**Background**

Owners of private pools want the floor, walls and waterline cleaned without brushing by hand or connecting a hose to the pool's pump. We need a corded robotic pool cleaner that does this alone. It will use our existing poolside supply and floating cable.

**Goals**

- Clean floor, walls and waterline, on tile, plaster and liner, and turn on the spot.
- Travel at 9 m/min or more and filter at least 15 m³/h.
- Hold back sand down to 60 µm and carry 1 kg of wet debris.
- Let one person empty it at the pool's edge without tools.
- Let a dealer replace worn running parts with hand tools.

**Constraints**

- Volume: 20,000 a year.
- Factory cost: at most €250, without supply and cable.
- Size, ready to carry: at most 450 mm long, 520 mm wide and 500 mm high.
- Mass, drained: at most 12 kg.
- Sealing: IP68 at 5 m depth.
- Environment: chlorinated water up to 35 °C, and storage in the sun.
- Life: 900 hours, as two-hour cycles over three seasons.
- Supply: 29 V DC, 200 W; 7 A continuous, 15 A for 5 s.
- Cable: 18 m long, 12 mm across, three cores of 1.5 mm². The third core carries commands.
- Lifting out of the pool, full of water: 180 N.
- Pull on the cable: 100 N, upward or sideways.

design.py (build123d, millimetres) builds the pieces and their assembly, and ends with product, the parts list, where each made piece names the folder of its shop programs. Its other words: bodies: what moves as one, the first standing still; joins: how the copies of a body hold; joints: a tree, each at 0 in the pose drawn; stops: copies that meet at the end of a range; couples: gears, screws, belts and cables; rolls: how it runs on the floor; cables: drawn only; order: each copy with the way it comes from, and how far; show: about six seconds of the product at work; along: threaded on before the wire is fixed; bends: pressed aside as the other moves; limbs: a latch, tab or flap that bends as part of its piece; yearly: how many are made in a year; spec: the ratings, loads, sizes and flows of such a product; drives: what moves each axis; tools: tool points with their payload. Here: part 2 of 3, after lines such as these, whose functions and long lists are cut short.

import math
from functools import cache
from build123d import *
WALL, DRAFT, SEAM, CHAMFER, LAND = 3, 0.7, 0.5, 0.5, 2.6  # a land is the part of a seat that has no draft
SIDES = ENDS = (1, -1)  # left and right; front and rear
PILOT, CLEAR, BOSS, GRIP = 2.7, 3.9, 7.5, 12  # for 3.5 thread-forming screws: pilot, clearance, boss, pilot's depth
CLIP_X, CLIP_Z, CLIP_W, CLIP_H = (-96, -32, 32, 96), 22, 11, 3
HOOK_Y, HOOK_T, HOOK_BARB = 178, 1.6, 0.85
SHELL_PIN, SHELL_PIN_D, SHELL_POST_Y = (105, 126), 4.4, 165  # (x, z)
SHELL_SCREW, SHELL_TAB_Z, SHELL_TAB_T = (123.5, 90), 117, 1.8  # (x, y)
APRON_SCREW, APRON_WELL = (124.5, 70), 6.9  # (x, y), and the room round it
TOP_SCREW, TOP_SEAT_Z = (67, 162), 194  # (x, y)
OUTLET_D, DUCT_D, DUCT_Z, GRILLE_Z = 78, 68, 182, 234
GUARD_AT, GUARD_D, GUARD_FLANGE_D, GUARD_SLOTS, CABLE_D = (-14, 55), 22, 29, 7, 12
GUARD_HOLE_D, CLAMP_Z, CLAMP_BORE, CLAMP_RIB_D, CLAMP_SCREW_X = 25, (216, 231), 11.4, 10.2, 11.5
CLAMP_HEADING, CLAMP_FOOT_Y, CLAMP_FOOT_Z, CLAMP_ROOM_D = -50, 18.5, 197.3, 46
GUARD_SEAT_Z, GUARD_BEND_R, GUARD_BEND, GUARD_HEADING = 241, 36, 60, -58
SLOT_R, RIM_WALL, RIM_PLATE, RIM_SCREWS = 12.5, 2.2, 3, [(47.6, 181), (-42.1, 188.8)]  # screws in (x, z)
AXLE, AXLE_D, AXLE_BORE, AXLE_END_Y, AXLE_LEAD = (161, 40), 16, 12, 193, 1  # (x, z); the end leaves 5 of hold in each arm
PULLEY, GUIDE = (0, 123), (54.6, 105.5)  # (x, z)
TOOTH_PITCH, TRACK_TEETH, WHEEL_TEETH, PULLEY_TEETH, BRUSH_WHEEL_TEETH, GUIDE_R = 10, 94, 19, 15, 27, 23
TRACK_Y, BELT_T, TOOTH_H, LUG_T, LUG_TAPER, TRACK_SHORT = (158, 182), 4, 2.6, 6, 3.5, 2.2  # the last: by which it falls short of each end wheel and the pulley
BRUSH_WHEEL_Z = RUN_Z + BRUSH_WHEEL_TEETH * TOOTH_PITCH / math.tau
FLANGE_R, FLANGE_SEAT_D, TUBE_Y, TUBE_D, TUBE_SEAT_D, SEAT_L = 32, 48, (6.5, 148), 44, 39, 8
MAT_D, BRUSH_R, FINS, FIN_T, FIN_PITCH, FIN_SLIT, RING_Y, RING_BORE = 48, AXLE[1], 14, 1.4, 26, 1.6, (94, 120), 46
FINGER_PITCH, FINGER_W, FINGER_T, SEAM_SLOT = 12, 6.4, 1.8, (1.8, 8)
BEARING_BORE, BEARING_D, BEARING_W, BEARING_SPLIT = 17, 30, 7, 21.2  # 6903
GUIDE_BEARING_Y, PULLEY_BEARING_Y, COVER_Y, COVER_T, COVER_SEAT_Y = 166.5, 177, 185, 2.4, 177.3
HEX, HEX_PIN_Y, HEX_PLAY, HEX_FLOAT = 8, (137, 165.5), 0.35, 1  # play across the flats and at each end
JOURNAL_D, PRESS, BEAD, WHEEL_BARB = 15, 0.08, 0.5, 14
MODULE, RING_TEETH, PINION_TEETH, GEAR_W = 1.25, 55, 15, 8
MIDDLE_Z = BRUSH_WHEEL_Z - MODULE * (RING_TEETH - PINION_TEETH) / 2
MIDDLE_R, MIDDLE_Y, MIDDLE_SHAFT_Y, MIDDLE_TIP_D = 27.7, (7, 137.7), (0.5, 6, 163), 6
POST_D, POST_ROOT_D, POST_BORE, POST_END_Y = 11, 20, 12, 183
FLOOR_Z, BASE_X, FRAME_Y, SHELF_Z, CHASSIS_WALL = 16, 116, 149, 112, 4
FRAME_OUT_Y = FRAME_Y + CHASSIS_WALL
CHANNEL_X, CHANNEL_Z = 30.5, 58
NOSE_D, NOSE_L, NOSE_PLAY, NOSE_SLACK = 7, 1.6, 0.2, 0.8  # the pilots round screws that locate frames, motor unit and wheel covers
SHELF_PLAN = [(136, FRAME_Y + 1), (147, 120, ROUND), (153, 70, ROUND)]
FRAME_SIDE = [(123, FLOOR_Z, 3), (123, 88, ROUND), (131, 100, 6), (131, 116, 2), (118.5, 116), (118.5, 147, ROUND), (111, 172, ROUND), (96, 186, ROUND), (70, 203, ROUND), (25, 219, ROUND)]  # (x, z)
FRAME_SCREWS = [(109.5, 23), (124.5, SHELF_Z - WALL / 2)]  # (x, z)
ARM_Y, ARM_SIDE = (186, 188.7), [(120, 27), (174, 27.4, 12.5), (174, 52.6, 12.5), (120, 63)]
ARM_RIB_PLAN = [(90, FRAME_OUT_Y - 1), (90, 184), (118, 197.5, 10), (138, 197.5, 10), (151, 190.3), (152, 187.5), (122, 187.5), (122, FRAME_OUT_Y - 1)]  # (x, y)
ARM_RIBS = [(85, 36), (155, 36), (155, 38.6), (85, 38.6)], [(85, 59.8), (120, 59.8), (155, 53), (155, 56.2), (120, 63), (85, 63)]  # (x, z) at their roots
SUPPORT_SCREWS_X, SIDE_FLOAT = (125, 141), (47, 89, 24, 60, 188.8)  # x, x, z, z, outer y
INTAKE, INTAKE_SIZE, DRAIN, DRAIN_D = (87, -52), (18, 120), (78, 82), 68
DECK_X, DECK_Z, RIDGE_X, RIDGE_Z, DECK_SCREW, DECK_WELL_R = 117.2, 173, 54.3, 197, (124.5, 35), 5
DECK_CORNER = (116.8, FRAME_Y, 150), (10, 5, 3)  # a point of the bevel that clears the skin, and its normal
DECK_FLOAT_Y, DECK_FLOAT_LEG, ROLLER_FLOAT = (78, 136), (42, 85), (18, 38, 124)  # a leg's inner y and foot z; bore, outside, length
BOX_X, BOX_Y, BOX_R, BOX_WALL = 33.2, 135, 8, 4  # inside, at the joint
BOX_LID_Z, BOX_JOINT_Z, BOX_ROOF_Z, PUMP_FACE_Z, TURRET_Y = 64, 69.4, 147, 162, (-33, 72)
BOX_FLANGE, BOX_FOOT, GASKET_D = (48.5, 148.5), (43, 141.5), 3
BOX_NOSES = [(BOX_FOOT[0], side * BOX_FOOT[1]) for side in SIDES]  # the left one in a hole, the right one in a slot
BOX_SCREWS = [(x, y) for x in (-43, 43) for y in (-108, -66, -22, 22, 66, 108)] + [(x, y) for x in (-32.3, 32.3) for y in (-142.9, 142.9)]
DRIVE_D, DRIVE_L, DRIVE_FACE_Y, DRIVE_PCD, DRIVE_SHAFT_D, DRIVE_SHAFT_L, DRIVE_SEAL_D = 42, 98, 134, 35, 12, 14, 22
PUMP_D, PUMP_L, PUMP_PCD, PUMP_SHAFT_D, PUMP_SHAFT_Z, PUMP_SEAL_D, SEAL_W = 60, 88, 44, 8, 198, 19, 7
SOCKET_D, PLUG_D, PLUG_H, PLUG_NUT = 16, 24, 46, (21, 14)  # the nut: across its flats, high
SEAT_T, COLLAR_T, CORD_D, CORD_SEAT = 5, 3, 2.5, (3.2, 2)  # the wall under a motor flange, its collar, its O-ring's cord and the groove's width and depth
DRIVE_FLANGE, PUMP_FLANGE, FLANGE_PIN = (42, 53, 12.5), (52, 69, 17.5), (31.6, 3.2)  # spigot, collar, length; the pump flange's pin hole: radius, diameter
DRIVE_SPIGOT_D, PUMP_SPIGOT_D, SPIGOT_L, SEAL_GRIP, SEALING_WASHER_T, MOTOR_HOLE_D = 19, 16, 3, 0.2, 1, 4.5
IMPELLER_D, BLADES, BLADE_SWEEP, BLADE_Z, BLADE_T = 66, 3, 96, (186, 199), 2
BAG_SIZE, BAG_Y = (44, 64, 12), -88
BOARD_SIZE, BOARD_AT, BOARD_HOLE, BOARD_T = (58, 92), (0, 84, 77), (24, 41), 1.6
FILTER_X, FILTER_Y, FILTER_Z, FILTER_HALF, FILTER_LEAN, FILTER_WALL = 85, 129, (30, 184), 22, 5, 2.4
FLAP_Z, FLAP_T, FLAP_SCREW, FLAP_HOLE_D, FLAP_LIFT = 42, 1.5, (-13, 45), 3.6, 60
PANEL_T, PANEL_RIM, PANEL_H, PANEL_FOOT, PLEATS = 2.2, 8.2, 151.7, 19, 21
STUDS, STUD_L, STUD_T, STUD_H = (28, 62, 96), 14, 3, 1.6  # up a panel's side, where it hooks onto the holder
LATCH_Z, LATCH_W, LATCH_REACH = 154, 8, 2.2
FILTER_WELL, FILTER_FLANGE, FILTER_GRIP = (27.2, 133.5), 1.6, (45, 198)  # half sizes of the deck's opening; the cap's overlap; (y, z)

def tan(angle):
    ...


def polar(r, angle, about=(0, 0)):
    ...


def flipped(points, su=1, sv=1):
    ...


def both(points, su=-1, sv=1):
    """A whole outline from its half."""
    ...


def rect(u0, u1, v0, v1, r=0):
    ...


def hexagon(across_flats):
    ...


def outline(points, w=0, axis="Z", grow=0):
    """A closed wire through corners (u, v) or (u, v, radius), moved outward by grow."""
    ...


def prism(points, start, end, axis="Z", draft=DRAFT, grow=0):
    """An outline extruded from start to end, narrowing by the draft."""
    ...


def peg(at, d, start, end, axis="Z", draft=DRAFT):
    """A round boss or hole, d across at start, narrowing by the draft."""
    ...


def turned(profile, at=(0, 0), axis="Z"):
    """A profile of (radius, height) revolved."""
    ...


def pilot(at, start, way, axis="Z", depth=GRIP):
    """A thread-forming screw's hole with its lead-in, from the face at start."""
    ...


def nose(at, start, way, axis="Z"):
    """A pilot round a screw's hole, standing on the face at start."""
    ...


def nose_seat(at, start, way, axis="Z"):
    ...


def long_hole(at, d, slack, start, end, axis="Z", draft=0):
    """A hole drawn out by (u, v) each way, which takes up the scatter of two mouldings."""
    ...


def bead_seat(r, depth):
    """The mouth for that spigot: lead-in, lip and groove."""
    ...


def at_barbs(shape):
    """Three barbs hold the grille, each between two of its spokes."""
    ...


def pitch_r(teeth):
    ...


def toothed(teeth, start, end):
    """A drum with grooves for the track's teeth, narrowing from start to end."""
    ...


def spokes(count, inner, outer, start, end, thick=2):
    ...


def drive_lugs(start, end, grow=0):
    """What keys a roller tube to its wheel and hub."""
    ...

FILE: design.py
def make_roller_tube():
    half, r, seat = (TUBE_Y[1] - TUBE_Y[0]) / 2, TUBE_D / 2, TUBE_SEAT_D / 2
    side = [(r, 0), (r - 0.65, half), *((u, half - way) for u, way in bead_seat(seat, SEAT_L)), (seat - 0.85, 0)]
    with BuildPart() as piece:
        add(turned(side + flipped(side, 1, -1)[-2:0:-1]))
        add([notch for way in (1, -1) for notch in drive_lugs(way * (half + 0.5), way * (half - 5), 0.15)], mode=Mode.SUBTRACT)
    return piece.part


def make_roller_float():
    """A length of closed-cell foam tube that fills the roller, clear of its axle."""
    bore, outside, length = ROLLER_FLOAT
    with BuildPart() as piece:
        Cylinder(outside / 2, length)
        Cylinder(bore / 2, length, mode=Mode.SUBTRACT)
    return piece.part


def make_brush_mat():
    start, end, root = TUBE_Y[0] + 0.5, TUBE_Y[1] - 0.5, MAT_D / 2 - 0.5
    cuts = [start + k * FIN_PITCH for k in range(4)] + [RING_Y[0]]
    lengths = [(a, b - FIN_SLIT) for a, b in zip(cuts, cuts[1:])] + [(RING_Y[1] + FIN_SLIT, end)]
    fins = [prism([(root, -FIN_T * 0.7), (BRUSH_R, -FIN_T * 0.35), (BRUSH_R, FIN_T * 0.35), (root, FIN_T * 0.7)], a, b, draft=0) for a, b in lengths]
    fins.append(prism(rect(root - 0.5, MAT_D / 2 + 0.6, -FIN_T * 0.8, FIN_T * 0.8), start, end, draft=0))  # their root runs on under the ring, and keys it
    places = [RING_Y[0] - 7 - k * FINGER_PITCH for k in range(7)] + [RING_Y[1] + 6 + k * FINGER_PITCH for k in range(2)]
    finger = both([(root - 0.5, FINGER_W / 2), (BRUSH_R - 1.6, FINGER_W / 2 - 0.2, 1.2)], 1, -1)
    row = fins + [prism(finger, y - FINGER_T / 2, y + FINGER_T / 2, draft=0).rotate(Axis.Z, 180 / FINS) for y in places]
    wide, long = SEAM_SLOT
    with BuildPart() as piece:
        add(turned([(TUBE_D / 2 - 1.15, start), (MAT_D / 2, start), (MAT_D / 2, end), (TUBE_D / 2 - 1.15, end), (TUBE_D / 2 - 0.55, (start + end) / 2)]))
        add([prism(rect(-wide / 2, wide / 2, y - FINGER_PITCH / 2 - long / 2, y - FINGER_PITCH / 2 + long / 2), MAT_D / 2 + 1, TUBE_D / 2 - 2, "X", 2) for y in [*places[:6], places[-1]]], mode=Mode.SUBTRACT)
        add([blade.rotate(Axis.Z, 360 * (k + 0.25) / FINS) for k in range(FINS) for blade in row])
    return piece.part


def make_climbing_ring():
    """Open-cell PVA sponge, which soaks, gives no lift and grips wet tile. Its bore is stretched over the mat."""
    with BuildPart() as piece:
        with BuildSketch(Plane.XY.offset(RING_Y[0])):
            Circle(BRUSH_R)
            Circle(RING_BORE / 2, mode=Mode.SUBTRACT)
        extrude(amount=RING_Y[1] - RING_Y[0])
    return piece.part


def make_axle_tube():
    with BuildPart() as piece:
        Cylinder(AXLE_D / 2, 2 * AXLE_END_Y)
        chamfer(piece.edges().filter_by(GeomType.CIRCLE), AXLE_LEAD)
        Cylinder(AXLE_BORE / 2, 2 * AXLE_END_Y, mode=Mode.SUBTRACT)
    return piece.part


def make_axle_cap():
    seat, end = AXLE_BORE / 2 + 0.2, AXLE_END_Y
    with BuildPart() as piece:
        add(turned([(0, end), (seat - 2, end), (seat - 1.9, end - SEAT_L), (seat - 0.6, end - SEAT_L), (seat, end - SEAT_L + 0.8), (seat, end), (10.5, end), (10.45, end + 1.1), (9.8, end + 1.7), (0, end + 1.7)]))
    return piece.part


def make_drive_pulley():
    start, end, hub = TRACK_Y[0] - 1, PULLEY_BEARING_Y + BEARING_W, FRAME_Y + 0.3
    seat, face = (BEARING_D - PRESS) / 2, TRACK_Y[1] + 0.3
    with BuildPart() as piece:
        add([toothed(PULLEY_TEETH, face, start), peg((0, 0), 2 * pitch_r(PULLEY_TEETH) + BELT_T, face, end)])
        add(turned([(0, start + 2.6), (seat - 0.4, start + 2.6), (seat - 0.2, PULLEY_BEARING_Y), (seat - 0.05, PULLEY_BEARING_Y), (seat + 0.01, end - 0.5), (seat + 0.4, end), (0, end)]), mode=Mode.SUBTRACT)
        add([core.rotate(Axis.Z, 180 / PULLEY_TEETH) for core in spokes(PULLEY_TEETH, seat - 1, seat + 2.9, end, start + 2.6, 2.8)], mode=Mode.SUBTRACT)
        add(spokes(5, seat - 1.8, seat + 1, start + 2, PULLEY_BEARING_Y))
        r, floor = JOURNAL_D / 2, HEX_PIN_Y[1] + HEX_FLOAT
        add(turned([(0, hub), (r - 0.5, hub), (r - 0.05, hub + 0.5), (r, start + 1), (r - 0.15, floor + 2.5), (0, floor + 2.5)]))
        add([prism(hexagon(HEX + HEX_PLAY), floor, hub, draft=-0.5), peg((0, 0), HEX + 3, hub, hub + 1, draft=45)], mode=Mode.SUBTRACT)
    return piece.part


def make_hex_pin():
    """Floats in both its sockets, and takes up 0.5 of offset and 2 of length between gearmotor and pulley."""
    with BuildPart() as piece:
        add(hex_bar(HEX_PIN_Y[0], HEX_PIN_Y[1]))
    return piece.part


def hex_bar(start, end):
    """A length of hexagon bar with both ends chamfered."""
    r = HEX / 2 - CHAMFER
    return prism(hexagon(HEX), start, end, draft=0) & turned([(0, start), (r, start), (r + 2, start + 2), (r + 2, end - 2), (r, end), (0, end)])


def make_guide_wheel():
    """A bead in its mouth snaps behind the bearing's outer ring."""
    start, end, seat, web = TRACK_Y[0] + 1, TRACK_Y[1] - 1, (BEARING_D - PRESS) / 2, GUIDE_BEARING_Y + BEARING_W
    with BuildPart() as piece:
        with BuildSketch(Plane.XZ):
            Polygon((13.2, web), (seat, web), (seat, GUIDE_BEARING_Y), (seat - 0.35, GUIDE_BEARING_Y - 0.4), (seat - 0.35, GUIDE_BEARING_Y - 0.7),
                    (seat + 0.4, GUIDE_BEARING_Y - 2), (seat + 2.4, GUIDE_BEARING_Y - 2), (seat + 2.5, web), (GUIDE_R - 2.6, web), (GUIDE_R - 2.4, start), (GUIDE_R - 0.15, start),
                    (GUIDE_R, web), (GUIDE_R - 0.1, end), (GUIDE_R - 2.4, end), (GUIDE_R - 2.5, web + 2.4), (13.3, web + 2.4), align=None)
        revolve(axis=Axis.Z)
    return piece.part


def make_wheel_cover():
    """Slips into the pulley's bearing, and keeps the guide wheels' bearings on their posts, whose noses locate it."""
    top, guides, post = COVER_Y + COVER_T, [(end * GUIDE[0], GUIDE[1]) for end in ENDS], GUIDE_BEARING_Y + BEARING_W
    seat, shoulder = (BEARING_BORE - NOSE_PLAY) / 2, BEARING_SPLIT / 2 - 0.1
    with BuildPart() as piece:
        with BuildSketch(Plane.XY.offset(COVER_Y)) as plate:
            with Locations(guides):
                Circle(GUIDE_R + 2)
            with Locations(PULLEY):
                Circle(35)
            with Locations((0, GUIDE[1] - 11)):
                Rectangle(2 * GUIDE[0], 28)
            fillet([v for v in plate.vertices() if v.Y > GUIDE[1] and abs(v.X) < 40], 1)
        extrude(amount=COVER_T)
        for at in guides:
            add(turned([(0, post), (shoulder, post), (shoulder + 0.2, COVER_Y + 1), (0, COVER_Y + 1)], at))
            add([peg(at, 2 * shoulder - 4.6, COVER_SEAT_Y, top + 1, draft=-DRAFT), peg(at, CLEAR + NOSE_PLAY, post + NOSE_L, top, draft=-DRAFT)], mode=Mode.SUBTRACT)
        add([nose_seat(guides[0], post, 1), long_hole(guides[1], NOSE_D + NOSE_PLAY, (NOSE_SLACK, 0), post, post + NOSE_L)], mode=Mode.SUBTRACT)
        end = PULLEY_BEARING_Y + BEARING_W
        add(turned([(0, PULLEY_BEARING_Y), (seat - 0.5, PULLEY_BEARING_Y), (seat - 0.15, PULLEY_BEARING_Y + 0.5), (seat - 0.1, end - LAND - 0.2), (seat, end - LAND), (seat, end),
                    (shoulder - 0.1, end), (shoulder + 0.1, COVER_Y + 1), (0, COVER_Y + 1)], PULLEY))
        add(peg(PULLEY, BEARING_BORE - 4.6, PULLEY_BEARING_Y + COVER_T, top + 1, draft=-DRAFT), mode=Mode.SUBTRACT)
    return piece.part


def gear(teeth, addendum, dedendum, thinning, start, end):
    """Involute teeth of 20 degrees, one of them on +X; heights in modules, thinning in mm at the pitch circle."""
    pitch = MODULE * teeth / 2
    base, tip, root = pitch * math.cos(math.radians(20)), pitch + addendum * MODULE, pitch - dedendum * MODULE
    involute = lambda r: math.degrees(math.tan(math.acos(base / r)) - math.acos(base / r))
    half = lambda r: 90 / teeth - math.degrees(thinning / 2 / pitch) + involute(pitch) - involute(max(r, base))
    flank = [max(root, base) + (tip - max(root, base)) * f for f in (0, 0.15, 0.4, 0.7, 1)]
    edges = []
    for k in range(teeth):
        at = lambda r, way, more=0: Vector(*polar(r, 360 * (k + more) / teeth + way * half(r)), start)
        for way in (-1, 1):
            edges.append(Edge.make_spline([at(r, way) for r in flank]))
            edges += [Edge.make_line(at(root, way), at(base, way))] if root < base else []
        edges += [Edge.make_three_point_arc(at(tip, -1), at(tip, 0), at(tip, 1)), Edge.make_three_point_arc(at(root, 1), at(root, 0, 0.5), at(root, -1, 1))]
    return Solid.extrude(Face(Wire(edges)), (0, 0, end - start))


def make_brush_wheel():
    """Meshes with the track under both guide wheels, which back it, and rides on its lower run. Its inner gear turns the middle brush."""
    start, end = TRACK_Y
    web, room, bore = start + GEAR_W, pitch_r(BRUSH_WHEEL_TEETH) - 6.8, POST_D / 2 + 0.15
    with BuildPart() as piece:
        add(toothed(BRUSH_WHEEL_TEETH, start, end - 6))
        add([gear(RING_TEETH, 1.25, 0.75, -0.12, start, web), peg((0, 0), 2 * room, web + 2.2, end, draft=-DRAFT)], mode=Mode.SUBTRACT)
        add([peg((0, 0), POST_D + 5.6, web + 1, POST_END_Y - 0.3), *spokes(9, bore + 1, room + 0.5, web + 2, end - 7)])
        add(turned([(0, web), (bore + 0.5, web), (bore + 0.1, web + 0.5), (bore - 0.05, POST_END_Y), (0, POST_END_Y)]), mode=Mode.SUBTRACT)
    return piece.part


def make_brush_pinion():
    start, end, r = FRAME_Y - 10.5, TRACK_Y[0] + GEAR_W - 0.8, JOURNAL_D / 2 - 0.5
    with BuildPart() as piece:
        add(gear(PINION_TEETH, 1, 1.25, 0.12, end - GEAR_W, end))
        add(turned([(0, start), (r - 0.6, start), (r - 0.13, start + 0.5), (r, FRAME_OUT_Y + 0.2), (r + 0.7, FRAME_OUT_Y + 0.2), (r + 0.75, end - GEAR_W), (0, end - GEAR_W)]))
        add([prism(hexagon(HEX + 0.3), start, MIDDLE_SHAFT_Y[2] - SEAT_L, draft=0.5), prism(hexagon(HEX - PRESS), start, MIDDLE_SHAFT_Y[2], draft=0)], mode=Mode.SUBTRACT)
    return piece.part


def make_brush_shaft():
    tip, shoulder, end = MIDDLE_SHAFT_Y
    r = MIDDLE_TIP_D / 2
    with BuildPart() as piece:
        add(hex_bar(shoulder, end))
        add(turned([(0, tip), (r - CHAMFER, tip), (r, tip + CHAMFER), (r, shoulder), (0, shoulder)]))
    return piece.part


def make_middle_brush():
    start, end = MIDDLE_Y
    length = (end - start + 2) / 10
    combs = [prism([(6, -1.1), (MIDDLE_R, -0.6), (MIDDLE_R, 0.6), (6, 1.1)], start + k * length, start + (k + 1) * length - 2, draft=0) for k in range(10)]
    with BuildPart() as piece:
        add(peg((0, 0), 13.6, start, end, draft=0))
        add([comb.rotate(Axis.Z, 30 + 60 * k) for k in range(6) for comb in combs])
        add(prism(hexagon(HEX - 0.2), start, end, draft=0), mode=Mode.SUBTRACT)
    return piece.part


# Chassis


def corners(at):
    """A place in the front left quarter, and its three mirror images."""
    return [(end * at[0], side * at[1]) for end in ENDS for side in SIDES]


def fore_and_aft(places):
    return [(end * x, z) for x, z in places for end in ENDS]


def intake(x, y, grow=0):
    return rect(x - INTAKE_SIZE[0] / 2 - grow, x + INTAKE_SIZE[0] / 2 + grow, y - INTAKE_SIZE[1] / 2 - grow, y + INTAKE_SIZE[1] / 2 + grow, 2 + grow)


def base_pilots(side):
    """The screws' holes in one side, and the core of its spigot."""
    holes = [pilot((end * x, z), side * (FRAME_Y + proud), -side, "Y") for (x, z), proud in zip(FRAME_SCREWS, (0, NOSE_L)) for end in ENDS]
    return holes + [peg((0, BRUSH_WHEEL_Z), POST_BORE - 5, side * (FRAME_OUT_Y + 3), side * (FRAME_Y - 1), "Y")]


def make_base():
    wall, floor, under = CHASSIS_WALL, FLOOR_Z + CHASSIS_WALL, SHELF_Z - WALL
    lean = (under - FLOOR_Z) * tan(DRAFT)
    section = [(CHANNEL_X - 0.5, CHANNEL_Z, 18), (CHANNEL_X, FLOOR_Z, 1), (BASE_X, FLOOR_Z, 4), (BASE_X + lean, SHELF_Z),
               (BASE_X + lean - wall, SHELF_Z), (BASE_X - wall, floor, 1.5), (CHANNEL_X + wall, floor, 1.5), (CHANNEL_X + wall - 0.5, CHANNEL_Z + wall, 18 + wall)]
    shelf = both([(BASE_X, FRAME_Y + 1)] + SHELF_PLAN, 1, -1)
    with BuildPart() as piece:
        add(prism(section + flipped(section, -1)[::-1], -FRAME_Y, FRAME_Y, "Y", 0))
        for end in ENDS:
            add(prism(flipped(shelf, end), SHELF_Z, under, draft=0))
            slot, drain = (end * INTAKE[0], end * INTAKE[1]), (end * DRAIN[0], end * DRAIN[1])
            add(prism(intake(*slot, 2.5), floor - 1, FILTER_Z[0]))
            add(prism(intake(*slot, 0.2), FLOOR_Z - 1, FILTER_Z[0] + 1), mode=Mode.SUBTRACT)
            add([peg(drain, 6, FLOOR_Z - 1, floor + 1, draft=-DRAFT), *(peg(polar(19, 60 * k, drain), 14, FLOOR_Z - 1, floor + 1, draft=-DRAFT) for k in range(6))], mode=Mode.SUBTRACT)
            add([peg((end * x, 0), CLEAR, under - 1, SHELF_Z + 1, draft=-DRAFT) for x in SUPPORT_SCREWS_X], mode=Mode.SUBTRACT)
            for side in SIDES:  # rests and guides of the filter; bosses for the side frame
                (x0, z0), (x1, z1) = FRAME_SCREWS
                add(prism(flipped(rect(FILTER_X - 20, FILTER_X + 18, FILTER_Y - 9, FILTER_Y - 6.6), end, side), floor - 1, FILTER_Z[0]))
                add(prism(flipped(rect(FILTER_X - 20, FILTER_X + 18, FILTER_Y + 0.2, FILTER_Y + 2.7), end, side), floor - 1, FILTER_Z[0] + 12))
                add(prism(flipped([(x0 - 3.9, floor - 1), (x0 - 3.7, z0 + 3.7, 3.5), (BASE_X - 2, z0 + 3.7), (BASE_X - 2, floor - 1)], end), side * FRAME_Y, side * (FRAME_Y - 14), "Y", 0))
                add(peg((end * x1, z1), BOSS, side * FRAME_Y, side * (FRAME_Y - 14), "Y", 0))
        for side in SIDES:  # forks for the middle brush shafts
            add(prism(rect(-CHANNEL_X - 1, CHANNEL_X + 1, side * 2, side * 5), CHANNEL_Z + 1, FLOOR_Z + 4) & prism(rect(-CHANNEL_X - 1, CHANNEL_X + 1, 0, CHANNEL_Z + 1, 19), -9, 9, "Y", 0))
        r = MIDDLE_TIP_D / 2 + 0.15
        add(prism([(-r - 0.2, FLOOR_Z), (r + 0.2, FLOOR_Z), (r, MIDDLE_Z + r, r - 0.1), (-r, MIDDLE_Z + r, r - 0.1)], -8, 8, "Y", 0), mode=Mode.SUBTRACT)
        add([peg(at, 13, floor - 1, BOX_LID_Z) for at in corners(BOX_FOOT)])
        add([nose(at, BOX_LID_Z, 1) for at in BOX_NOSES])
        for at in corners(BOX_FOOT):  # the right-hand holes are slots
            ends = BOX_LID_Z + NOSE_L, BOX_LID_Z - 5
            hole = peg(at, CLEAR, *ends, draft=-DRAFT) if at[1] > 0 else long_hole(at, CLEAR, (0, NOSE_SLACK - NOSE_PLAY), *ends, draft=-DRAFT)
            add([peg(at, 8.4, FLOOR_Z - 1, BOX_LID_Z - WALL), hole], mode=Mode.SUBTRACT)
        add([peg(at, BOSS, under + 1, SHELF_Z - GRIP - 2) for at in corners(APRON_SCREW) + corners(DECK_SCREW)])
        add([peg(at, BOSS, under + 1, end) for at in corners(SHELL_SCREW) for end in (SHELL_TAB_Z, SHELL_TAB_Z - GRIP - 2)])
        add([pilot(at, SHELF_Z, -1) for at in corners(APRON_SCREW) + corners(DECK_SCREW)] + [pilot(at, SHELL_TAB_Z, -1) for at in corners(SHELL_SCREW)], mode=Mode.SUBTRACT)
        r = (POST_BORE - NOSE_PLAY) / 2  # a spigot under the channel's roof enters each brush wheel's post, and two noses clock the side frame
        add([prism(rect(-r - 1, r + 1, side * (FRAME_Y - wall), side * (FRAME_Y + 2)), CHANNEL_Z + 1, BRUSH_WHEEL_Z - r - 1) for side in SIDES])
        add([prism(rect(-170, 170, side * FRAME_Y, side * 160), 0, 120, draft=0) for side in SIDES], mode=Mode.SUBTRACT)
        for side in SIDES:
            add(turned(flipped([(0, FRAME_Y - 1), (r, FRAME_Y - 1), (r - 0.06, FRAME_OUT_Y + 1), (r - 0.8, FRAME_OUT_Y + 2), (0, FRAME_OUT_Y + 2)], 1, side), (0, BRUSH_WHEEL_Z), "Y"))
            add([nose(at, side * FRAME_Y, side, "Y") for at in fore_and_aft(FRAME_SCREWS[1:])])
            add(base_pilots(side), mode=Mode.SUBTRACT)
    return piece.part


def hook_holes():
    return [prism(rect(x - CLIP_W / 2 + 0.5, x + CLIP_W / 2 - 0.5, HOOK_Y - 1.3, HOOK_Y + 3.45), -10, CLIP_Z + 3, draft=0.5) for x in CLIP_X]


def arm_form(end):
    return prism(flipped(ARM_SIDE, end), ARM_Y[1], FRAME_Y + 1, "Y", -2)


def top_pilots():
    return [pilot((end * TOP_SCREW[0], TOP_SCREW[1]), TOP_SEAT_Z, -1) for end in ENDS]

def make_side_frame():
    face, (x0, x1, z0, z1, _) = FRAME_OUT_Y, SIDE_FLOAT
    seat, shoulder, post = (BEARING_BORE + PRESS) / 2, BEARING_SPLIT / 2 - 0.1, GUIDE_BEARING_Y + BEARING_W
    with BuildPart() as piece:
        add(prism(both(FRAME_SIDE), FRAME_Y, face, "Y", 0))
        for end in ENDS:
            add(arm_form(end) - prism(flipped([(123, FRAME_Y - 1), (123, face), (123.45, ARM_Y[0]), (200, ARM_Y[0]), (200, FRAME_Y - 1)], end), 0, 90, draft=0)
                - prism(flipped([(100, FRAME_Y), (120, face), (120.45, 195), (100, 195)], end), 0, 90, draft=0))
            axle = (end * AXLE[0], AXLE[1])
            add(peg(axle, AXLE_D + 6, ARM_Y[1] - 1, AXLE_END_Y - 0.2, "Y"))
            add(turned([(0, ARM_Y[0]), (AXLE_D / 2 + 0.1 + AXLE_LEAD, ARM_Y[0]), (AXLE_D / 2 + 0.1, ARM_Y[0] + AXLE_LEAD), (AXLE_D / 2 + 0.15, AXLE_END_Y - 0.7), (AXLE_D / 2 + 0.6, AXLE_END_Y - 0.2), (0, AXLE_END_Y - 0.2)], axle, "Y"), mode=Mode.SUBTRACT)
            for u0, u1, v0, v1, to in ((31.5, 103.5, CLIP_Z - 1.8, CLIP_Z + 1.5, ARM_Y[1] - 0.5), (x0 - 2.6, 122, z1 - 0.2, z1 + 3, 185), (x0 - 2.6, x0, z0 - 2, z1 + 1, 184), (x1, x1 + 2.6, z0 - 2, z1 + 1, 184)):
                add(prism(flipped(rect(u0, u1, v0, v1), end), face - 1, to, "Y", 0.55))
            for rib in ARM_RIBS:  # they run on over the arm to its eye, and keep it straight under the track's pull
                add(prism(flipped(rib, end), face - 1, 200, "Y", 0.55) & prism(flipped(ARM_RIB_PLAN, end), 0, 90, draft=0))
            at = (end * GUIDE[0], GUIDE[1])
            add(turned([(0, face - 1), (shoulder + 0.2, face - 1), (shoulder, GUIDE_BEARING_Y), (seat, GUIDE_BEARING_Y), (seat, post - 0.5), (seat - 0.4, post), (0, post)], at, "Y"))
            add(turned([(0, FRAME_Y - 1), (8.1, FRAME_Y - 1), (7.9, GUIDE_BEARING_Y - 2.5), (6.2, GUIDE_BEARING_Y - 2.5), (6.1, post - 2.5), (3.7, post - 2.5), (3.55, post - GRIP - 2), (0, post - GRIP - 2)], at, "Y"), mode=Mode.SUBTRACT)
            add(nose(at, post, 1, "Y"))
            add(pilot(at, post + NOSE_L, -1, "Y"), mode=Mode.SUBTRACT)
            at, r = (end * SHELL_PIN[0], SHELL_PIN[1]), SHELL_PIN_D / 2
            add([peg(at, 13.6, face - 1, SHELL_POST_Y, "Y"), turned([(0, SHELL_POST_Y), (r, SHELL_POST_Y), (r - 0.07, SHELL_POST_Y + 5), (r - 0.7, SHELL_POST_Y + 6), (0, SHELL_POST_Y + 6)], at, "Y")])
            add(peg(at, 8.8, FRAME_Y - 1, SHELL_POST_Y - WALL, "Y"), mode=Mode.SUBTRACT)
            add(long_hole(*flipped(FRAME_SCREWS[1:], end), NOSE_D + NOSE_PLAY, (NOSE_SLACK, 0), FRAME_Y, FRAME_Y + NOSE_L, "Y"), mode=Mode.SUBTRACT)
            x, y = end * TOP_SCREW[0], TOP_SCREW[1]
            add(prism(rect(x - 3.8, x + 3.8, TOP_SEAT_Z - GRIP - 2.2, TOP_SEAT_Z + 1), face - 1, y + 3.7, "Y") - prism(rect(x - 6, x + 6, face - 2, y + 6), TOP_SEAT_Z, 200, draft=0))
            add(prism(rect(x - 1.7, x + 1.7, TOP_SEAT_Z - GRIP, TOP_SEAT_Z - 2.2), FRAME_Y - 1, y - 3.7, "Y"), mode=Mode.SUBTRACT)
        add([peg(at, BOSS, FRAME_Y + 1, face - GRIP - 2, "Y") for at in fore_and_aft(RIM_SCREWS)])
        add([pilot(at, face, -1, "Y") for at in fore_and_aft(RIM_SCREWS)], mode=Mode.SUBTRACT)
        add(peg(PULLEY, JOURNAL_D + 6, face - 1, TRACK_Y[0] - 1.4, "Y"))
        add(peg((0, MIDDLE_Z), JOURNAL_D + 4.6, FRAME_Y + 1, FRAME_Y - 11, "Y"))
        add([peg(PULLEY, JOURNAL_D + 0.3, FRAME_Y - 1, 160, "Y", -0.5), peg((0, MIDDLE_Z), JOURNAL_D - 0.95, FRAME_Y - 12, face + 1, "Y", -0.5)], mode=Mode.SUBTRACT)
        at, r, root, web = (0, BRUSH_WHEEL_Z), POST_D / 2, POST_ROOT_D / 2, TRACK_Y[0] + GEAR_W - 0.2  # the brush wheel's post, on a fillet and four gussets
        add(turned([(0, face - 1), (root + 1.5, face - 1), (root + 1.5, face), (root, face + 1.5), (root - 1.5, web), (r + 0.08, web), (r - 0.08, POST_END_Y - 0.5), (r - 0.5, POST_END_Y), (0, POST_END_Y)], at, "Y"))
        gusset = prism([(root - 3, face - 1), (root + 13, face - 1), (root + 13, face + 1), (root - 3, web - 3)], -3, 3, draft=0) & prism(rect(0, 40, -1.3, 1.3), face - 1, web, "Y")
        add([gusset.rotate(Axis.Y, 45 + 90 * k).translate((0, 0, BRUSH_WHEEL_Z)) for k in range(4)])
        r = POST_BORE / 2
        add(turned([(0, FRAME_Y), (r + 0.5, FRAME_Y), (r, FRAME_Y + 0.5), (r - 0.06, face + 2.5), (r - 1.2, web - WALL), (0, web - WALL)], at, "Y"), mode=Mode.SUBTRACT)
        add(pilot(at, POST_END_Y, -1, "Y", 16), mode=Mode.SUBTRACT)
        add([peg(at, CLEAR, FRAME_Y + NOSE_L, face + 1, "Y", -DRAFT) for at in fore_and_aft(FRAME_SCREWS[1:])], mode=Mode.SUBTRACT)
        add([peg(at, CLEAR, FRAME_Y - 1, face + 1, "Y", -DRAFT) for at in fore_and_aft(FRAME_SCREWS[:1])] + hook_holes() + top_pilots(), mode=Mode.SUBTRACT)
    return piece.part


def support_pilots():
    return [pilot((x, 0), SHELF_Z - WALL, -1) for x in SUPPORT_SCREWS_X]


def make_axle_support():
    top, (x, z) = SHELF_Z - WALL, AXLE
    with BuildPart() as piece:
        add(prism([(BASE_X + 2, top), (BASE_X + 2, z + 14, 10), (x - 6, z - 14, 14), (x + 15, z - 8, 12), (x + 10, z + 16, 20), (SUPPORT_SCREWS_X[1] + 5, top - 16), (SUPPORT_SCREWS_X[1] + 5, top)], -2, 2, "Y", 0))
        add([peg((u, 0), BOSS, top, top - GRIP - 2, draft=0) for u in SUPPORT_SCREWS_X])
        r = AXLE_D / 2 + 0.15
        add(support_pilots() + [turned([(0, -2), (r + 0.5, -2), (r, -1.4), (r, 1.4), (r + 0.5, 2), (0, 2)], AXLE, "Y")], mode=Mode.SUBTRACT)
    return piece.part


def make_side_float():
    x0, x1, z0, z1, end = SIDE_FLOAT
    with BuildPart() as piece:
        add(prism(rect((x0 - x1) / 2, (x1 - x0) / 2, (z0 - z1) / 2 - 0.3, (z1 - z0) / 2 + 0.3, 3), end, FRAME_OUT_Y, draft=1, grow=0.6))
    return piece.part


def deck_form(inset):
    """The deck's outside, or the room inset under it."""
    lean = lambda z: (z - SHELF_Z) * tan(DRAFT)
    ridge, thick = RIDGE_X - 0.8 * inset, inset * CHASSIS_WALL / WALL  # the end walls and the wells' rims bear the suction, and are as thick as the base
    section = [(DECK_X - thick, SHELF_Z), (DECK_X - thick - lean(DECK_Z), DECK_Z - thick, 2 - inset / 2), (ridge, DECK_Z - thick), (ridge + lean(DECK_Z) - lean(RIDGE_Z), RIDGE_Z - inset, 4 - inset)]
    (x, y, z), (u, v, w) = DECK_CORNER
    with BuildPart() as form:
        add(prism(both(section), 0.1 - FRAME_Y, FRAME_Y - 0.1, "Y", 0))
        for end, side in corners((1, 1)):
            split(bisect_by=Plane((end * x, side * y, z), z_dir=(end * u, side * v, w)).offset(-inset), keep=Keep.BOTTOM)
    return form.part


def filter_well(grow=0, r=0.5):
    x, y = FILTER_WELL
    return rect(-x - grow, x + grow, -y - grow, y + grow, r + grow)


def clamp_posts():
    return [polar(side * CLAMP_FOOT_Y, CLAMP_HEADING + 90, GUARD_AT) for side in SIDES]


def make_deck():
    """Roofs the room between base and side frames, so that the pump draws only through the intakes and filters."""
    under, (inner, outer) = RIDGE_Z - WALL, DECK_FLOAT_Y
    with BuildPart() as piece:
        add(deck_form(0))
        add(deck_form(WALL), mode=Mode.SUBTRACT)
        for side in SIDES:  # a pocket for each float
            add([prism(rect(1 - RIDGE_X, RIDGE_X - 1, side * y, side * (y + way * 2)), under + 1, DECK_Z + 2, draft=0.5) for y, way in ((inner, -1), (outer, 1))])
        for x, y in corners(DECK_SCREW):  # feet
            add(prism(flipped([(DECK_X - 1, y - 6), (abs(x) + 4.5, y - 6, 4), (abs(x) + 4.5, y + 6, 4), (DECK_X - 1, y + 6)], math.copysign(1, x)), SHELF_Z, SHELF_Z + WALL))
            add(peg((x, y), CLEAR, SHELF_Z - 1, SHELF_Z + WALL + 1, draft=-DRAFT), mode=Mode.SUBTRACT)
        add([prism(filter_well(r=DECK_WELL_R), DECK_Z - CHASSIS_WALL - 0.5, DECK_Z + 1, draft=-2).moved(Location((end * FILTER_X, 0, 0))) for end in ENDS], mode=Mode.SUBTRACT)
        for at, r in (((0, 0), DUCT_D / 2 + 3), (GUARD_AT, PLUG_D / 2 + 0.4)):
            add(turned([(0, under), (r, under), (r + 0.05, RIDGE_Z - 1), (r + 1, RIDGE_Z), (0, RIDGE_Z)], at), mode=Mode.SUBTRACT)
        r = BOSS / 2 + 0.3  # the clamp's posts centre the deck, and with it the duct, on the pump
        add([turned([(0, under), (r + 0.8, under), (r + 0.03, under + 0.8), (r, RIDGE_Z), (0, RIDGE_Z)], at) for at in clamp_posts()], mode=Mode.SUBTRACT)
    return piece.part


def make_deck_float():
    """Straddles the motor box. With all twelve floats, and its rings soaked, the robot weighs about 4 N in water, and its buoyancy lies 10 above its weight."""
    x, (y, foot), inner, outer = RIDGE_X - 2.7, DECK_FLOAT_LEG, DECK_FLOAT_Y[0] - 0.6, DECK_FLOAT_Y[1] + 0.6
    with BuildPart() as piece:
        add(prism(rect(-x, x, BOX_ROOF_Z + BOX_WALL + 0.5, RIDGE_Z - WALL, 3), outer, inner, "Y", 0.55))
        add([prism(flipped(rect(BOX_X + BOX_WALL + 0.6, x, foot, DECK_Z, 3), end), outer, y, "Y", 0.55) for end in ENDS])
    return piece.part


def make_drain_valve():
    """An umbrella valve: suction shuts it, and the water inside bends it open when the robot is lifted."""
    r = DRAIN_D / 2
    with BuildPart() as piece:
        add(turned([(0, -2.4), (8, -2.4), (r - 0.4, -1.2), (r, 0), (2.9, 0), (2.9, CHASSIS_WALL + 0.1), (3.7, CHASSIS_WALL + 0.1), (2, CHASSIS_WALL + 5), (0, CHASSIS_WALL + 5)]))
    return piece.part


# Motor unit


def box_plan(y0=-BOX_Y, y1=BOX_Y):
    return rect(-BOX_X, BOX_X, y0, y1, BOX_R)


def box_flange():
    return rect(-BOX_FLANGE[0], BOX_FLANGE[0], -BOX_FLANGE[1], BOX_FLANGE[1], 6)


def face_screws(pcd, about=(0, 0)):
    return [polar(pcd / 2, 45 + 90 * k, about) for k in range(4)]


def flange_seat(spigot, face):
    """The hole for a motor flange and the groove for its O-ring, as (radius, height)."""
    r, (wide, deep), top = spigot / 2, CORD_SEAT, face + SEAT_T
    return [(0, face), (r + 0.1, face), (r + 0.15, top - deep), (r + wide, top - deep), (r + wide + 0.05, top), (0, top)]


def drive_hole(side):
    return turned(flipped(flange_seat(DRIVE_FLANGE[0], DRIVE_FACE_Y), 1, side), PULLEY, "Y")


def flange_profile(sizes, face, spigot, seal, seals):
    """A motor flange from its motor's face, as (radius, height): outside upward, then the bores downward."""
    (r, collar), top, under = [d / 2 for d in sizes[:2]], face + sizes[2], face + SEAT_T
    boss, floor = seal / 2 + 1.8, top - seals * SEAL_W - CHAMFER
    outside = [(r - CHAMFER, face), (r, face + CHAMFER), (r, under), (collar, under), (collar, under + COLLAR_T - CHAMFER), (collar - CHAMFER, under + COLLAR_T),
               (boss, under + COLLAR_T), (boss, top - CHAMFER), (boss - CHAMFER, top)]
    bore = spigot / 2 + 0.05
    return outside, [(seal / 2 + 0.3, top), (seal / 2, top - 0.8), (seal / 2, floor), (bore, floor), (bore, face + CHAMFER), (bore + CHAMFER, face)]


def drive_flange_profile():
    return flange_profile(DRIVE_FLANGE, DRIVE_FACE_Y, DRIVE_SPIGOT_D, DRIVE_SEAL_D, 1)


def pump_flange_profile():
    return flange_profile(PUMP_FLANGE, PUMP_FACE_Z, PUMP_SPIGOT_D, PUMP_SEAL_D, 2)


def motor_flange(profile, pcd):
    """Hard-anodised aluminium, wet outside. It carries the motor's heat to the water (about 1 K/W at a gearmotor, 0.3 at the pump) and holds
    the shaft seals; the screws clamp it to the motor metal on metal, and the box's wall lies between its collar and the motor."""
    outside, bores = profile
    with BuildPart() as piece:
        with BuildSketch(Plane.XZ):
            Polygon(*outside, *bores, align=None)
        revolve(axis=Axis.Z)
        with Locations(Plane.XY.offset(outside[-1][1])), Locations(face_screws(pcd)):
            Hole(MOTOR_HOLE_D / 2)
    return piece.part


def make_drive_flange():
    return motor_flange(drive_flange_profile(), DRIVE_PCD)


def make_pump_flange():
    with BuildPart() as piece:
        add(motor_flange(pump_flange_profile(), PUMP_PCD))
        add(peg((0, FLANGE_PIN[0]), FLANGE_PIN[1], PUMP_FACE_Z, PUMP_SHAFT_Z, draft=0), mode=Mode.SUBTRACT)
    return piece.part


def make_motor_box():
    joint, flange, roof = BOX_JOINT_Z, BOX_JOINT_Z + BOX_WALL, PUMP_FACE_Z + BOX_WALL
    bosses = BOX_SCREWS + corners(BOX_FOOT)
    with BuildPart() as piece:
        add([prism(box_plan(), joint, BOX_ROOF_Z + BOX_WALL, grow=BOX_WALL), prism(box_plan(*TURRET_Y), joint, roof, grow=BOX_WALL)])
        add([prism(box_flange(), joint, flange - 0.2, draft=0), Solid.make_loft([outline(box_flange(), flange - 0.2), outline(box_plan(), flange + 0.1, grow=1)], ruled=True)])
        for x, y in bosses:  # each boss along the long walls is tied to the wall by a rib
            add(peg((x, y), BOSS, flange - 1, joint + GRIP + 2))
            if abs(y) < BOX_Y:
                add(prism(rect(math.copysign(BOX_X + 1, x), x, y - 1.1, y + 1.1), flange - 1, joint + GRIP))
        add([peg(PULLEY, DRIVE_FLANGE[1] + 1, side * (BOX_Y + 1), side * (DRIVE_FACE_Y + SEAT_T), "Y", 0) for side in SIDES])
        add([peg((0, 0), PUMP_FLANGE[1] + 1, roof - 1, PUMP_FACE_Z + SEAT_T), peg((0, FLANGE_PIN[0]), FLANGE_PIN[1] - 0.3, roof, PUMP_FACE_Z + SEAT_T + 2.6, draft=2)])
        add([peg(at, BOSS, CLAMP_FOOT_Z, roof - 1, draft=-DRAFT) for at in clamp_posts()])
        add([prism(box_plan(), joint, BOX_ROOF_Z), prism(box_plan(*TURRET_Y), joint, PUMP_FACE_Z)], mode=Mode.SUBTRACT)
        for end, side in corners((1, 1)):  # a pad for the corners of each gearhead's square face, and a rib that takes its torque
            r = DRIVE_D / 2
            add(prism(flipped(rect(r - 7, r + 1, DRIVE_FACE_Y, BOX_Y + 1), end, side), PULLEY[1] - r, BOX_ROOF_Z + 1, draft=0))
            add(prism(flipped(rect(r + 0.1, r + 3, DRIVE_FACE_Y - 6, BOX_Y + 1.5), end, side), BOX_ROOF_Z + 1, PULLEY[1] - r + 3, draft=0.5))
        add([turned(flange_seat(PUMP_FLANGE[0], PUMP_FACE_Z)), peg(GUARD_AT, SOCKET_D + 0.3, PUMP_FACE_Z - 1, roof + 1, draft=-DRAFT)], mode=Mode.SUBTRACT)
        add([hole for at in clamp_posts() for hole in (peg(at, 4.2, PUMP_FACE_Z, CLAMP_FOOT_Z - GRIP - WALL), pilot(at, CLAMP_FOOT_Z, -1))], mode=Mode.SUBTRACT)
        add([drive_hole(side) for side in SIDES] + [pilot(at, joint, 1) for at in bosses], mode=Mode.SUBTRACT)
    return piece.part


def board_screws():
    return [(BOARD_AT[0] + x, BOARD_AT[1] + y) for x, y in corners(BOARD_HOLE)]


def make_box_lid():
    top, holes = BOX_LID_Z + WALL, BOX_SCREWS + corners(BOX_FOOT)
    with BuildPart() as piece:
        add(prism(box_flange(), BOX_LID_Z, top, draft=0))
        add(prism(box_plan(), top, BOX_JOINT_Z, draft=0, grow=6.2) - prism(box_plan(), top, BOX_JOINT_Z, draft=0, grow=4.2))
        add(prism(box_plan(), top, BOX_JOINT_Z + 4, draft=2, grow=-0.1) - prism(box_plan(), top, BOX_JOINT_Z + 4, draft=-1, grow=-2.4))
        nest = rect(-BAG_SIZE[0] / 2, BAG_SIZE[0] / 2, BAG_Y - BAG_SIZE[1] / 2, BAG_Y + BAG_SIZE[1] / 2, 4)
        add(prism(nest, top, top + 8, grow=1.6) - prism(nest, top, top + 8, draft=-DRAFT, grow=-0.4))
        add([peg(at, BOSS + 0.5, top, BOX_JOINT_Z, draft=0) for at in holes] + [peg(at, BOSS, top, BOARD_AT[2]) for at in board_screws()])
        add([nose_seat(BOX_NOSES[0], BOX_LID_Z, 1), long_hole(BOX_NOSES[1], NOSE_D + NOSE_PLAY, (0, NOSE_SLACK), BOX_LID_Z, BOX_LID_Z + NOSE_L)], mode=Mode.SUBTRACT)
        add([peg(at, CLEAR, BOX_LID_Z + NOSE_L * (at in BOX_NOSES), BOX_JOINT_Z + 1, draft=-DRAFT) for at in holes] + [pilot(at, BOARD_AT[2], -1, depth=10) for at in board_screws()], mode=Mode.SUBTRACT)
    return piece.part


def make_box_gasket():
    """A round cord, squeezed by a fifth in the lid's groove."""
    path = outline(box_plan(), (BOX_LID_Z + WALL + BOX_JOINT_Z) / 2, grow=2)
    with BuildPart() as piece:
        with BuildSketch(Plane(path @ 0, z_dir=path % 0)):
            Circle(GASKET_D / 2)
        sweep(path=path)
    return piece.part


def blade_z(angle):
    return BLADE_Z[0] + (BLADE_Z[1] - BLADE_Z[0]) * angle / BLADE_SWEEP


def pump_shaft_form(grow=0):
    """The pump's shaft, with the flat that turns the impeller."""
    r = PUMP_SHAFT_D / 2 + grow
    return peg((0, 0), 2 * r, PUMP_FACE_Z, PUMP_SHAFT_Z, draft=0) - prism(rect(r - 1, 9, -9, 9), PUMP_SHAFT_Z - 8 + 5 * grow, PUMP_SHAFT_Z + 1, draft=0)


def under_blades():
    """All that lies below the middle of the blades, which falls back between them."""
    floor, pitch = BLADE_Z[0] - 40, 360 / BLADES
    section = lambda angle, z: Wire.make_polygon([(*polar(r, -angle), w) for r, w in ((5.5, floor), (90, floor), (90, z), (5.5, z))])
    rise = Solid.make_loft([section(BLADE_SWEEP * k / 8, blade_z(BLADE_SWEEP * k / 8)) for k in range(9)])
    fall = Solid.make_loft([section(BLADE_SWEEP + (pitch - BLADE_SWEEP) * k / 4, blade_z(BLADE_SWEEP * (1 - k / 4))) for k in range(5)])
    return peg((0, 0), 12.4, floor, PUMP_SHAFT_Z + 1.5, draft=0).fuse(*(part.rotate(Axis.Z, pitch * k) for k in range(BLADES) for part in (rise, fall)))


def make_impeller():
    """Three left-handed blades: turned anticlockwise from above, it lifts the water and tightens its screw."""
    def section(angle):
        z = blade_z(angle)
        return Wire.make_polygon([(*polar(r, -angle), z + way * t / 2) for r, t, way in ((6, BLADE_T + 0.8, -1), (IMPELLER_D / 2, BLADE_T - 0.4, -1), (IMPELLER_D / 2, BLADE_T - 0.4, 1), (6, BLADE_T + 0.8, 1))])

    blade, foot, top = Solid.make_loft([section(BLADE_SWEEP * k / 8) for k in range(9)]), BLADE_Z[0] - 3, PUMP_SHAFT_Z + WALL
    with BuildPart() as piece:
        add(peg((0, 0), 14.4, foot, top, draft=-0.8).rotate(Axis.Z, 10) & under_blades())
        add(peg((0, 0), 14.1, foot, top, draft=0.8).rotate(Axis.Z, 10))
        add([blade.rotate(Axis.Z, 360 * k / BLADES) for k in range(BLADES)])
        add([pump_shaft_form(0.08), peg((0, 0), PUMP_SHAFT_D + 0.9, foot - 1, PUMP_SHAFT_Z - 5, draft=1), peg((0, 0), 4.4, PUMP_SHAFT_Z - 1, top + 2, draft=-DRAFT)], mode=Mode.SUBTRACT)
    return piece.part


def make_control_board():
    with BuildPart() as piece:
        with BuildSketch():
            RectangleRounded(*BOARD_SIZE, 3)
            with Locations(corners(BOARD_HOLE)):
                Circle(CLEAR / 2, mode=Mode.SUBTRACT)
        extrude(amount=BOARD_T)
    return piece.part


def make_outlet_grille():
    r, top = OUTLET_D / 2, GRILLE_Z + 5
    with BuildPart() as piece:
        add(turned([(r - 2.6, GRILLE_Z), (r - 0.55, GRILLE_Z), (r - 0.12, GRILLE_Z + 1.4), (r - 0.2, top), (r - 2.4, top)]))
        add(at_barbs(turned([(r - 2, GRILLE_Z), (r - 0.5, GRILLE_Z), (r + BEAD, GRILLE_Z + 1.4), (r + BEAD, GRILLE_Z + 2.5), (r - 2, GRILLE_Z + 2.5)]) & prism(rect(0, r + 1, -4.5, 4.5), GRILLE_Z, top, draft=0)))
        add([turned([(ring - 1, GRILLE_Z), (ring + 1, GRILLE_Z), (ring + 0.8, top), (ring - 0.8, top)]) for ring in (6, 16, 26)])
        add(spokes(12, 6, r - 1.5, GRILLE_Z, top, 1.8))
    return piece.part


def guard_bend(bore, outside):
    disc = Face(Wire.make_circle(outside / 2), [Wire.make_circle(bore / 2)] if bore else []).moved(Location((0, 0, 2)))
    return Solid.revolve(disc, GUARD_BEND, Axis((GUARD_BEND_R, 0, 2), (0, 1, 0)))


def along_guard(shape, angle):
    """A shape at the foot of the guard's bend, moved that far round it."""
    return shape.rotate(Axis((GUARD_BEND_R, 0, 2), (0, 1, 0)), angle)


def make_bend_guard():
    """Turns freely in the top frame, so that its bend follows the cable."""
    r, neck, bore = GUARD_D / 2, GUARD_HOLE_D / 2 - 0.2, CABLE_D + 0.4
    pitch, flange, under = 0.78 * GUARD_BEND / GUARD_SLOTS, GUARD_FLANGE_D / 2, -WALL - 0.1
    pairs = [[rect(way * 2, way * 2 * r, -2 * r, 2 * r) for way in (1, -1)], [rect(3.5 - r, r - 3.5, way * 2, way * 2 * r) for way in (1, -1)]]
    with BuildPart() as piece:
        add(turned([(bore / 2, -2 * WALL), (neck - 1, -2 * WALL), (neck + 0.9, under - 0.6), (neck + 0.9, under), (neck, under), (neck, 0), (flange, 0), (flange - 0.6, 1.3), (r, 2), (bore / 2, 2)]))
        add(guard_bend(bore, GUARD_D))
        for k in range(GUARD_SLOTS):  # pairs of slots, crossed in turn
            slots = [Solid.revolve(Face(outline(slot, 2)), 0.45 * pitch, Axis((GUARD_BEND_R, 0, 2), (0, 1, 0))) for slot in pairs[k % 2]]
            add([along_guard(slot, pitch * (k + 0.4)) for slot in slots], mode=Mode.SUBTRACT)
    return piece.part


def clamp_bore():
    """Closes 5% on the cable's jacket, and bites into it with three ribs."""
    (foot, top), r = CLAMP_Z, CLAMP_BORE / 2
    ribs = [(u, foot + (top - foot) * k / 4 + v) for k in (1, 2, 3) for u, v in ((r, -1), (CLAMP_RIB_D / 2, -0.25), (CLAMP_RIB_D / 2, 0.25), (r, 1))]
    return turned([(0, foot), (r + 1, foot), (r, foot + 1), *ribs, (r, top - 1), (r + 1, top), (0, top)])


def make_cable_clamp():
    """One of two halves, screwed shut round the cable once the plug is tight. Each stands on a post of the motor box, so that a pull passes the plug by."""
    (foot, top), r, z = CLAMP_Z, CLAMP_BORE / 2 + 2.6, sum(CLAMP_Z) / 2
    back, toe, slot = PLUG_D / 2 + 1, CLAMP_FOOT_Y + 4.5, CLEAR / 2
    cheek = [(3, foot), (back - 3, foot), (back, foot - 3), (back, CLAMP_FOOT_Z), (toe, CLAMP_FOOT_Z), (toe, CLAMP_FOOT_Z + 8), (back - 2, top - 0.5), (3, top - 0.5)]
    with BuildPart() as piece:
        add(peg((0, 0), 2 * r, foot, top, draft=0) & prism(rect(-12, 12, foot, top), 0, 12, "Y"))
        add(prism(rect(-CLAMP_SCREW_X - 4, CLAMP_SCREW_X + 4, z - 4, z + 4, 3.9), 0, WALL, "Y"))
        add(peg((CLAMP_SCREW_X, z), BOSS, 0, GRIP + 1, "Y"))
        add([prism(cheek, -8, 8, "X", 0) & prism(flipped(rect(4, 6.8, 190, 240), end), 0, toe, "Y", 0.5) for end in ENDS])
        add(prism([(back, CLAMP_FOOT_Z), (toe, CLAMP_FOOT_Z), (toe, CLAMP_FOOT_Z + WALL - 0.05), (back, CLAMP_FOOT_Z + WALL + 0.05)], -5, 5, "X", 0))
        add(prism(both([(slot, CLAMP_FOOT_Y - slot, slot - 0.1), (slot + 0.1, toe + 1)]), CLAMP_FOOT_Z, foot, draft=0), mode=Mode.SUBTRACT)
        add([clamp_bore(), pilot((CLAMP_SCREW_X, z), 0, 1, "Y", GRIP - 1), peg((-CLAMP_SCREW_X, z), CLEAR, 0, 5, "Y", -DRAFT)], mode=Mode.SUBTRACT)
    return piece.part


# Filters: the holder's origin lies under its middle


def filter_half(z):
    return FILTER_HALF - (z - FILTER_Z[0] - FILTER_WALL) * tan(FILTER_LEAN)


def on_lean(h, w):
    """From (up a panel, outward from its seat) to the holder's (x, z)."""
    cos, sin = polar(1, FILTER_LEAN)
    return FILTER_HALF - h * sin + w * cos, FILTER_Z[0] + FILTER_WALL + 0.15 + h * cos + w * sin


def filter_end(h):
    """The inner face of the holder's end, that far up a panel."""
    return FILTER_Y - 3.2 + 1.3 * h / PANEL_H


def flap_screws():
    return [(INTAKE[0] - FILTER_X + FLAP_SCREW[0], INTAKE[1] + k * FLAP_SCREW[1]) for k in (-1, 0, 1)]


def make_filter_holder():
    (foot, top), slot = FILTER_Z, (INTAKE[0] - FILTER_X, INTAKE[1])
    floor, inner = foot + FILTER_WALL, FILTER_HALF + PANEL_T + 0.2
    with BuildPart() as piece:
        add(prism(rect(-inner - FILTER_WALL, inner + FILTER_WALL, -FILTER_Y - 5, FILTER_Y + 5), foot, foot + 14))
        add(prism(rect(-inner, inner, -FILTER_Y - 9, FILTER_Y + 9), floor, foot + 15, draft=-DRAFT), mode=Mode.SUBTRACT)
        add([prism(rect(-40, 40, side * FILTER_Y, side * 150), 0, 60, draft=0) for side in SIDES], mode=Mode.SUBTRACT)
        wedge = prism(both([(FILTER_HALF, floor), (filter_half(top), top)]), -140, 140, "Y", 0)
        for side in SIDES:
            wall = [(filter_end(0), floor), (FILTER_Y, floor), (FILTER_Y, top - 1), (FILTER_Y - 0.7, top), (filter_end(PANEL_H), top)]
            add(prism(flipped(wall, side), -30, 30, "X", 0) & wedge)
            for h in STUDS:  # studs for the panels' hooks, with a ramp that draws the panel onto its seat
                stud = [on_lean(*corner) for corner in ((h, -0.1), (h + STUD_L, -0.1), (h + STUD_L, 1 - STUD_T), (h + STUD_L - 4, -STUD_T), (h, -STUD_T))]
                add([prism(flipped(stud, end), side * (FILTER_Y - 1), side * (FILTER_Y + STUD_H), "Y", 0) for end in ENDS])
            ledge = [(FILTER_Y - 1, LATCH_Z), (FILTER_Y + LATCH_REACH, LATCH_Z), (FILTER_Y + LATCH_REACH, LATCH_Z + 1.5), (FILTER_Y - 1, LATCH_Z + 8.5)]
            add(prism(flipped(ledge, side), -LATCH_W / 2, LATCH_W / 2, "X", 0))
            rib = [(FILTER_Y - 1, floor), (FILTER_Y - 13, floor), (FILTER_Y - 9, top - 48), (FILTER_Y - 1, top - 28)]  # keeps the end from bulging off the panels
            add(prism(flipped(rib, side), -3, 3, "X", 0) & prism(rect(-1.7, 1.7, -140, 140), floor, top - 20, draft=0.5))
        add([prism(intake(*slot, 2.2), floor - 1, FLAP_Z), prism(intake(*slot, 4.9), foot + 1, foot - 6), *(peg(at, BOSS, floor - 1, FLAP_Z) for at in flap_screws())])
        add([prism(intake(*slot, 2.75), foot - 7, foot), prism(intake(*slot), foot - 1, FLAP_Z + 1), *(pilot(at, FLAP_Z, -1, depth=9.5) for at in flap_screws())], mode=Mode.SUBTRACT)
    return piece.part


def flap_outline():
    x, y = INTAKE[0] - FILTER_X, INTAKE[1]
    return rect(x + FLAP_SCREW[0] - 5, x + INTAKE_SIZE[0] / 2 + 2, y - INTAKE_SIZE[1] / 2 - 2, y + INTAKE_SIZE[1] / 2 + 2, 2)


def make_intake_flap():
    with BuildPart() as piece:
        with BuildSketch():
            add(Face(outline(flap_outline())))
            with Locations(flap_screws()):
                Circle(FLAP_HOLE_D / 2, mode=Mode.SUBTRACT)
        extrude(amount=FLAP_T)
    return piece.part


def latch_windows():
    return [prism(rect(-LATCH_W / 2 - 0.3, LATCH_W / 2 + 0.3, LATCH_Z - 0.15, LATCH_Z + 8), side * FILTER_Y, side * (FILTER_Y + 4), "Y", -DRAFT) for side in SIDES]


def make_filter_cap():
    """Its flange lies on the deck and shuts the filter's well. A sprung loop at each end hangs 2 deep under the holder's ledge, and a finger lifts it off for emptying."""
    top, hem, end = FILTER_Z[1], DECK_Z, FILTER_Y + 0.2
    room = [(filter_half(z) + PANEL_T + 0.1, z) for z in (hem, top)]
    with BuildPart() as piece:
        add(prism(both([(room[0][0] + 2.2, hem), (room[1][0] + 2, top + FILTER_WALL, 1.5)]), -end - 3, end + 3, "Y", 0) & prism(rect(-30, 30, -end - 2.2, end + 2.2), hem, top + 5))
        add(prism(filter_well(FILTER_FLANGE), hem, hem + FILTER_WALL))
        add(prism(both(room), -end - 1, end + 1, "Y", 0) & prism(rect(-30, 30, -end - 0.1, end + 0.1), hem, top + 5, draft=0.5), mode=Mode.SUBTRACT)
        add(prism(rect(-1.3, 1.3, -FILTER_GRIP[0], FILTER_GRIP[0], 1), top + 1, FILTER_GRIP[1]))
        add([prism(flipped(rect(-LATCH_W / 2 - 3.5, LATCH_W / 2 + 3.5, end + 0.1, end + 2), 1, side), hem, LATCH_Z - 5, draft=0.5) for side in SIDES])
        add(latch_windows(), mode=Mode.SUBTRACT)
    return piece.part


def panel_rim():
    """Lies between the holder's ends, and clears the flap."""
    return both([(h, filter_end(h) - 0.05, 1) for h in (PANEL_FOOT, PANEL_H - 0.4)], 1, -1)


def pleat_folds():
    """(y, z) of the cloth's folds; every other one lies on the panel."""
    wide = filter_end(0) - 2.1
    return [(wide * (k / PLEATS - 1), -(k % 2) * (PANEL_RIM - 0.7)) for k in range(2 * PLEATS + 1)]


def hook_windows():
    return [prism(flipped(rect(h, h + STUD_L, FILTER_Y + 0.1, FILTER_Y + STUD_H + 0.2), 1, side), -STUD_T - 0.05, PANEL_T + 1, draft=-DRAFT) for h in STUDS for side in SIDES]


def make_filter_panel():
    """Its foot lies along Y at x = 0, and its rim points down. Three hooks a side hold it on its seat; at 0.05 bar its nine T-ribs bow 2.3 at 10 MPa."""
    foot, top, wide, edge = PANEL_FOOT + 6, PANEL_H - 6, FILTER_Y - 10, FILTER_Y + STUD_H + 2.2
    middle, ribs, hook = (foot + top) / 2, [y for y, _ in pleat_folds()[5:-2:4]], FILTER_Y + STUD_H + 0.2
    with BuildPart() as piece:
        with BuildSketch():
            with Locations((PANEL_H / 2, 0)):
                Rectangle(PANEL_H, 2 * FILTER_Y - 0.2)
            with Locations([(h + STUD_L / 2, side * FILTER_Y) for h in STUDS for side in SIDES]):
                Rectangle(STUD_L + 6, 2 * (edge - FILTER_Y))
            with Locations((middle, 0)):
                Rectangle(top - foot, 2 * wide, mode=Mode.SUBTRACT)
                Rectangle(4, 2 * wide + 4)
                Circle(7)
            with Locations([(middle, y) for y in ribs]):
                Rectangle(top - foot + 4, 4)
        extrude(amount=PANEL_T)
        add(prism(panel_rim(), 0, -PANEL_RIM, draft=0.5) - prism(panel_rim(), 0, -PANEL_RIM, draft=-0.5, grow=-2))
        add([prism(rect(PANEL_FOOT + 1, PANEL_H - 1.4, y - 0.85, y + 0.85), 0, 1.6 - PANEL_RIM, draft=2) for y in ribs])
        for h, side in ((h, side) for h in STUDS for side in SIDES):
            add(prism(flipped(rect(h - 3, h + STUD_L + 3, hook, edge), 1, side), 0, -STUD_T - 2.2))
            add(prism(flipped(rect(h + 0.2, h + STUD_L - 0.2, FILTER_Y + 0.2, hook + 1), 1, side), -STUD_T - 0.05, -STUD_T - 2.2))
        add(hook_windows(), mode=Mode.SUBTRACT)
    return piece.part


# Bought parts


def pan_screw(d, length, head_d, head_h, tip):
    r = head_d / 2
    with BuildPart() as piece:
        with BuildSketch(Plane.XZ):
            with BuildLine():
                Polyline((0, head_h), (0, -length), (tip[0] / 2, -length), (d / 2, tip[1] - length), (d / 2, 0), (r, 0), (r, head_h / 2))
                RadiusArc((r, head_h / 2), (r * 0.6, head_h), -r * 0.6)
                Line((r * 0.6, head_h), (0, head_h))
            make_face()
        revolve(axis=Axis.Z)
        with Locations((0, 0, head_h)):
            Box(d, 0.8, head_h, mode=Mode.SUBTRACT)
            Box(0.8, d, head_h, mode=Mode.SUBTRACT)
    return piece.part


def make_screw():
    return pan_screw(3.5, 13, 6.6, 2.9, (0.7, 2.8))


def make_short_screw():
    return pan_screw(3.5, 9.5, 6.6, 2.9, (0.7, 2.8))


def make_long_screw():
    return pan_screw(3.5, 19, 6.6, 2.9, (0.7, 2.8))


def make_motor_screw():
    return pan_screw(4, 16, 8, 3.1, (3.1, 0.5))


def make_impeller_screw():
    return pan_screw(4, 10, 8, 3.1, (3.1, 0.5))
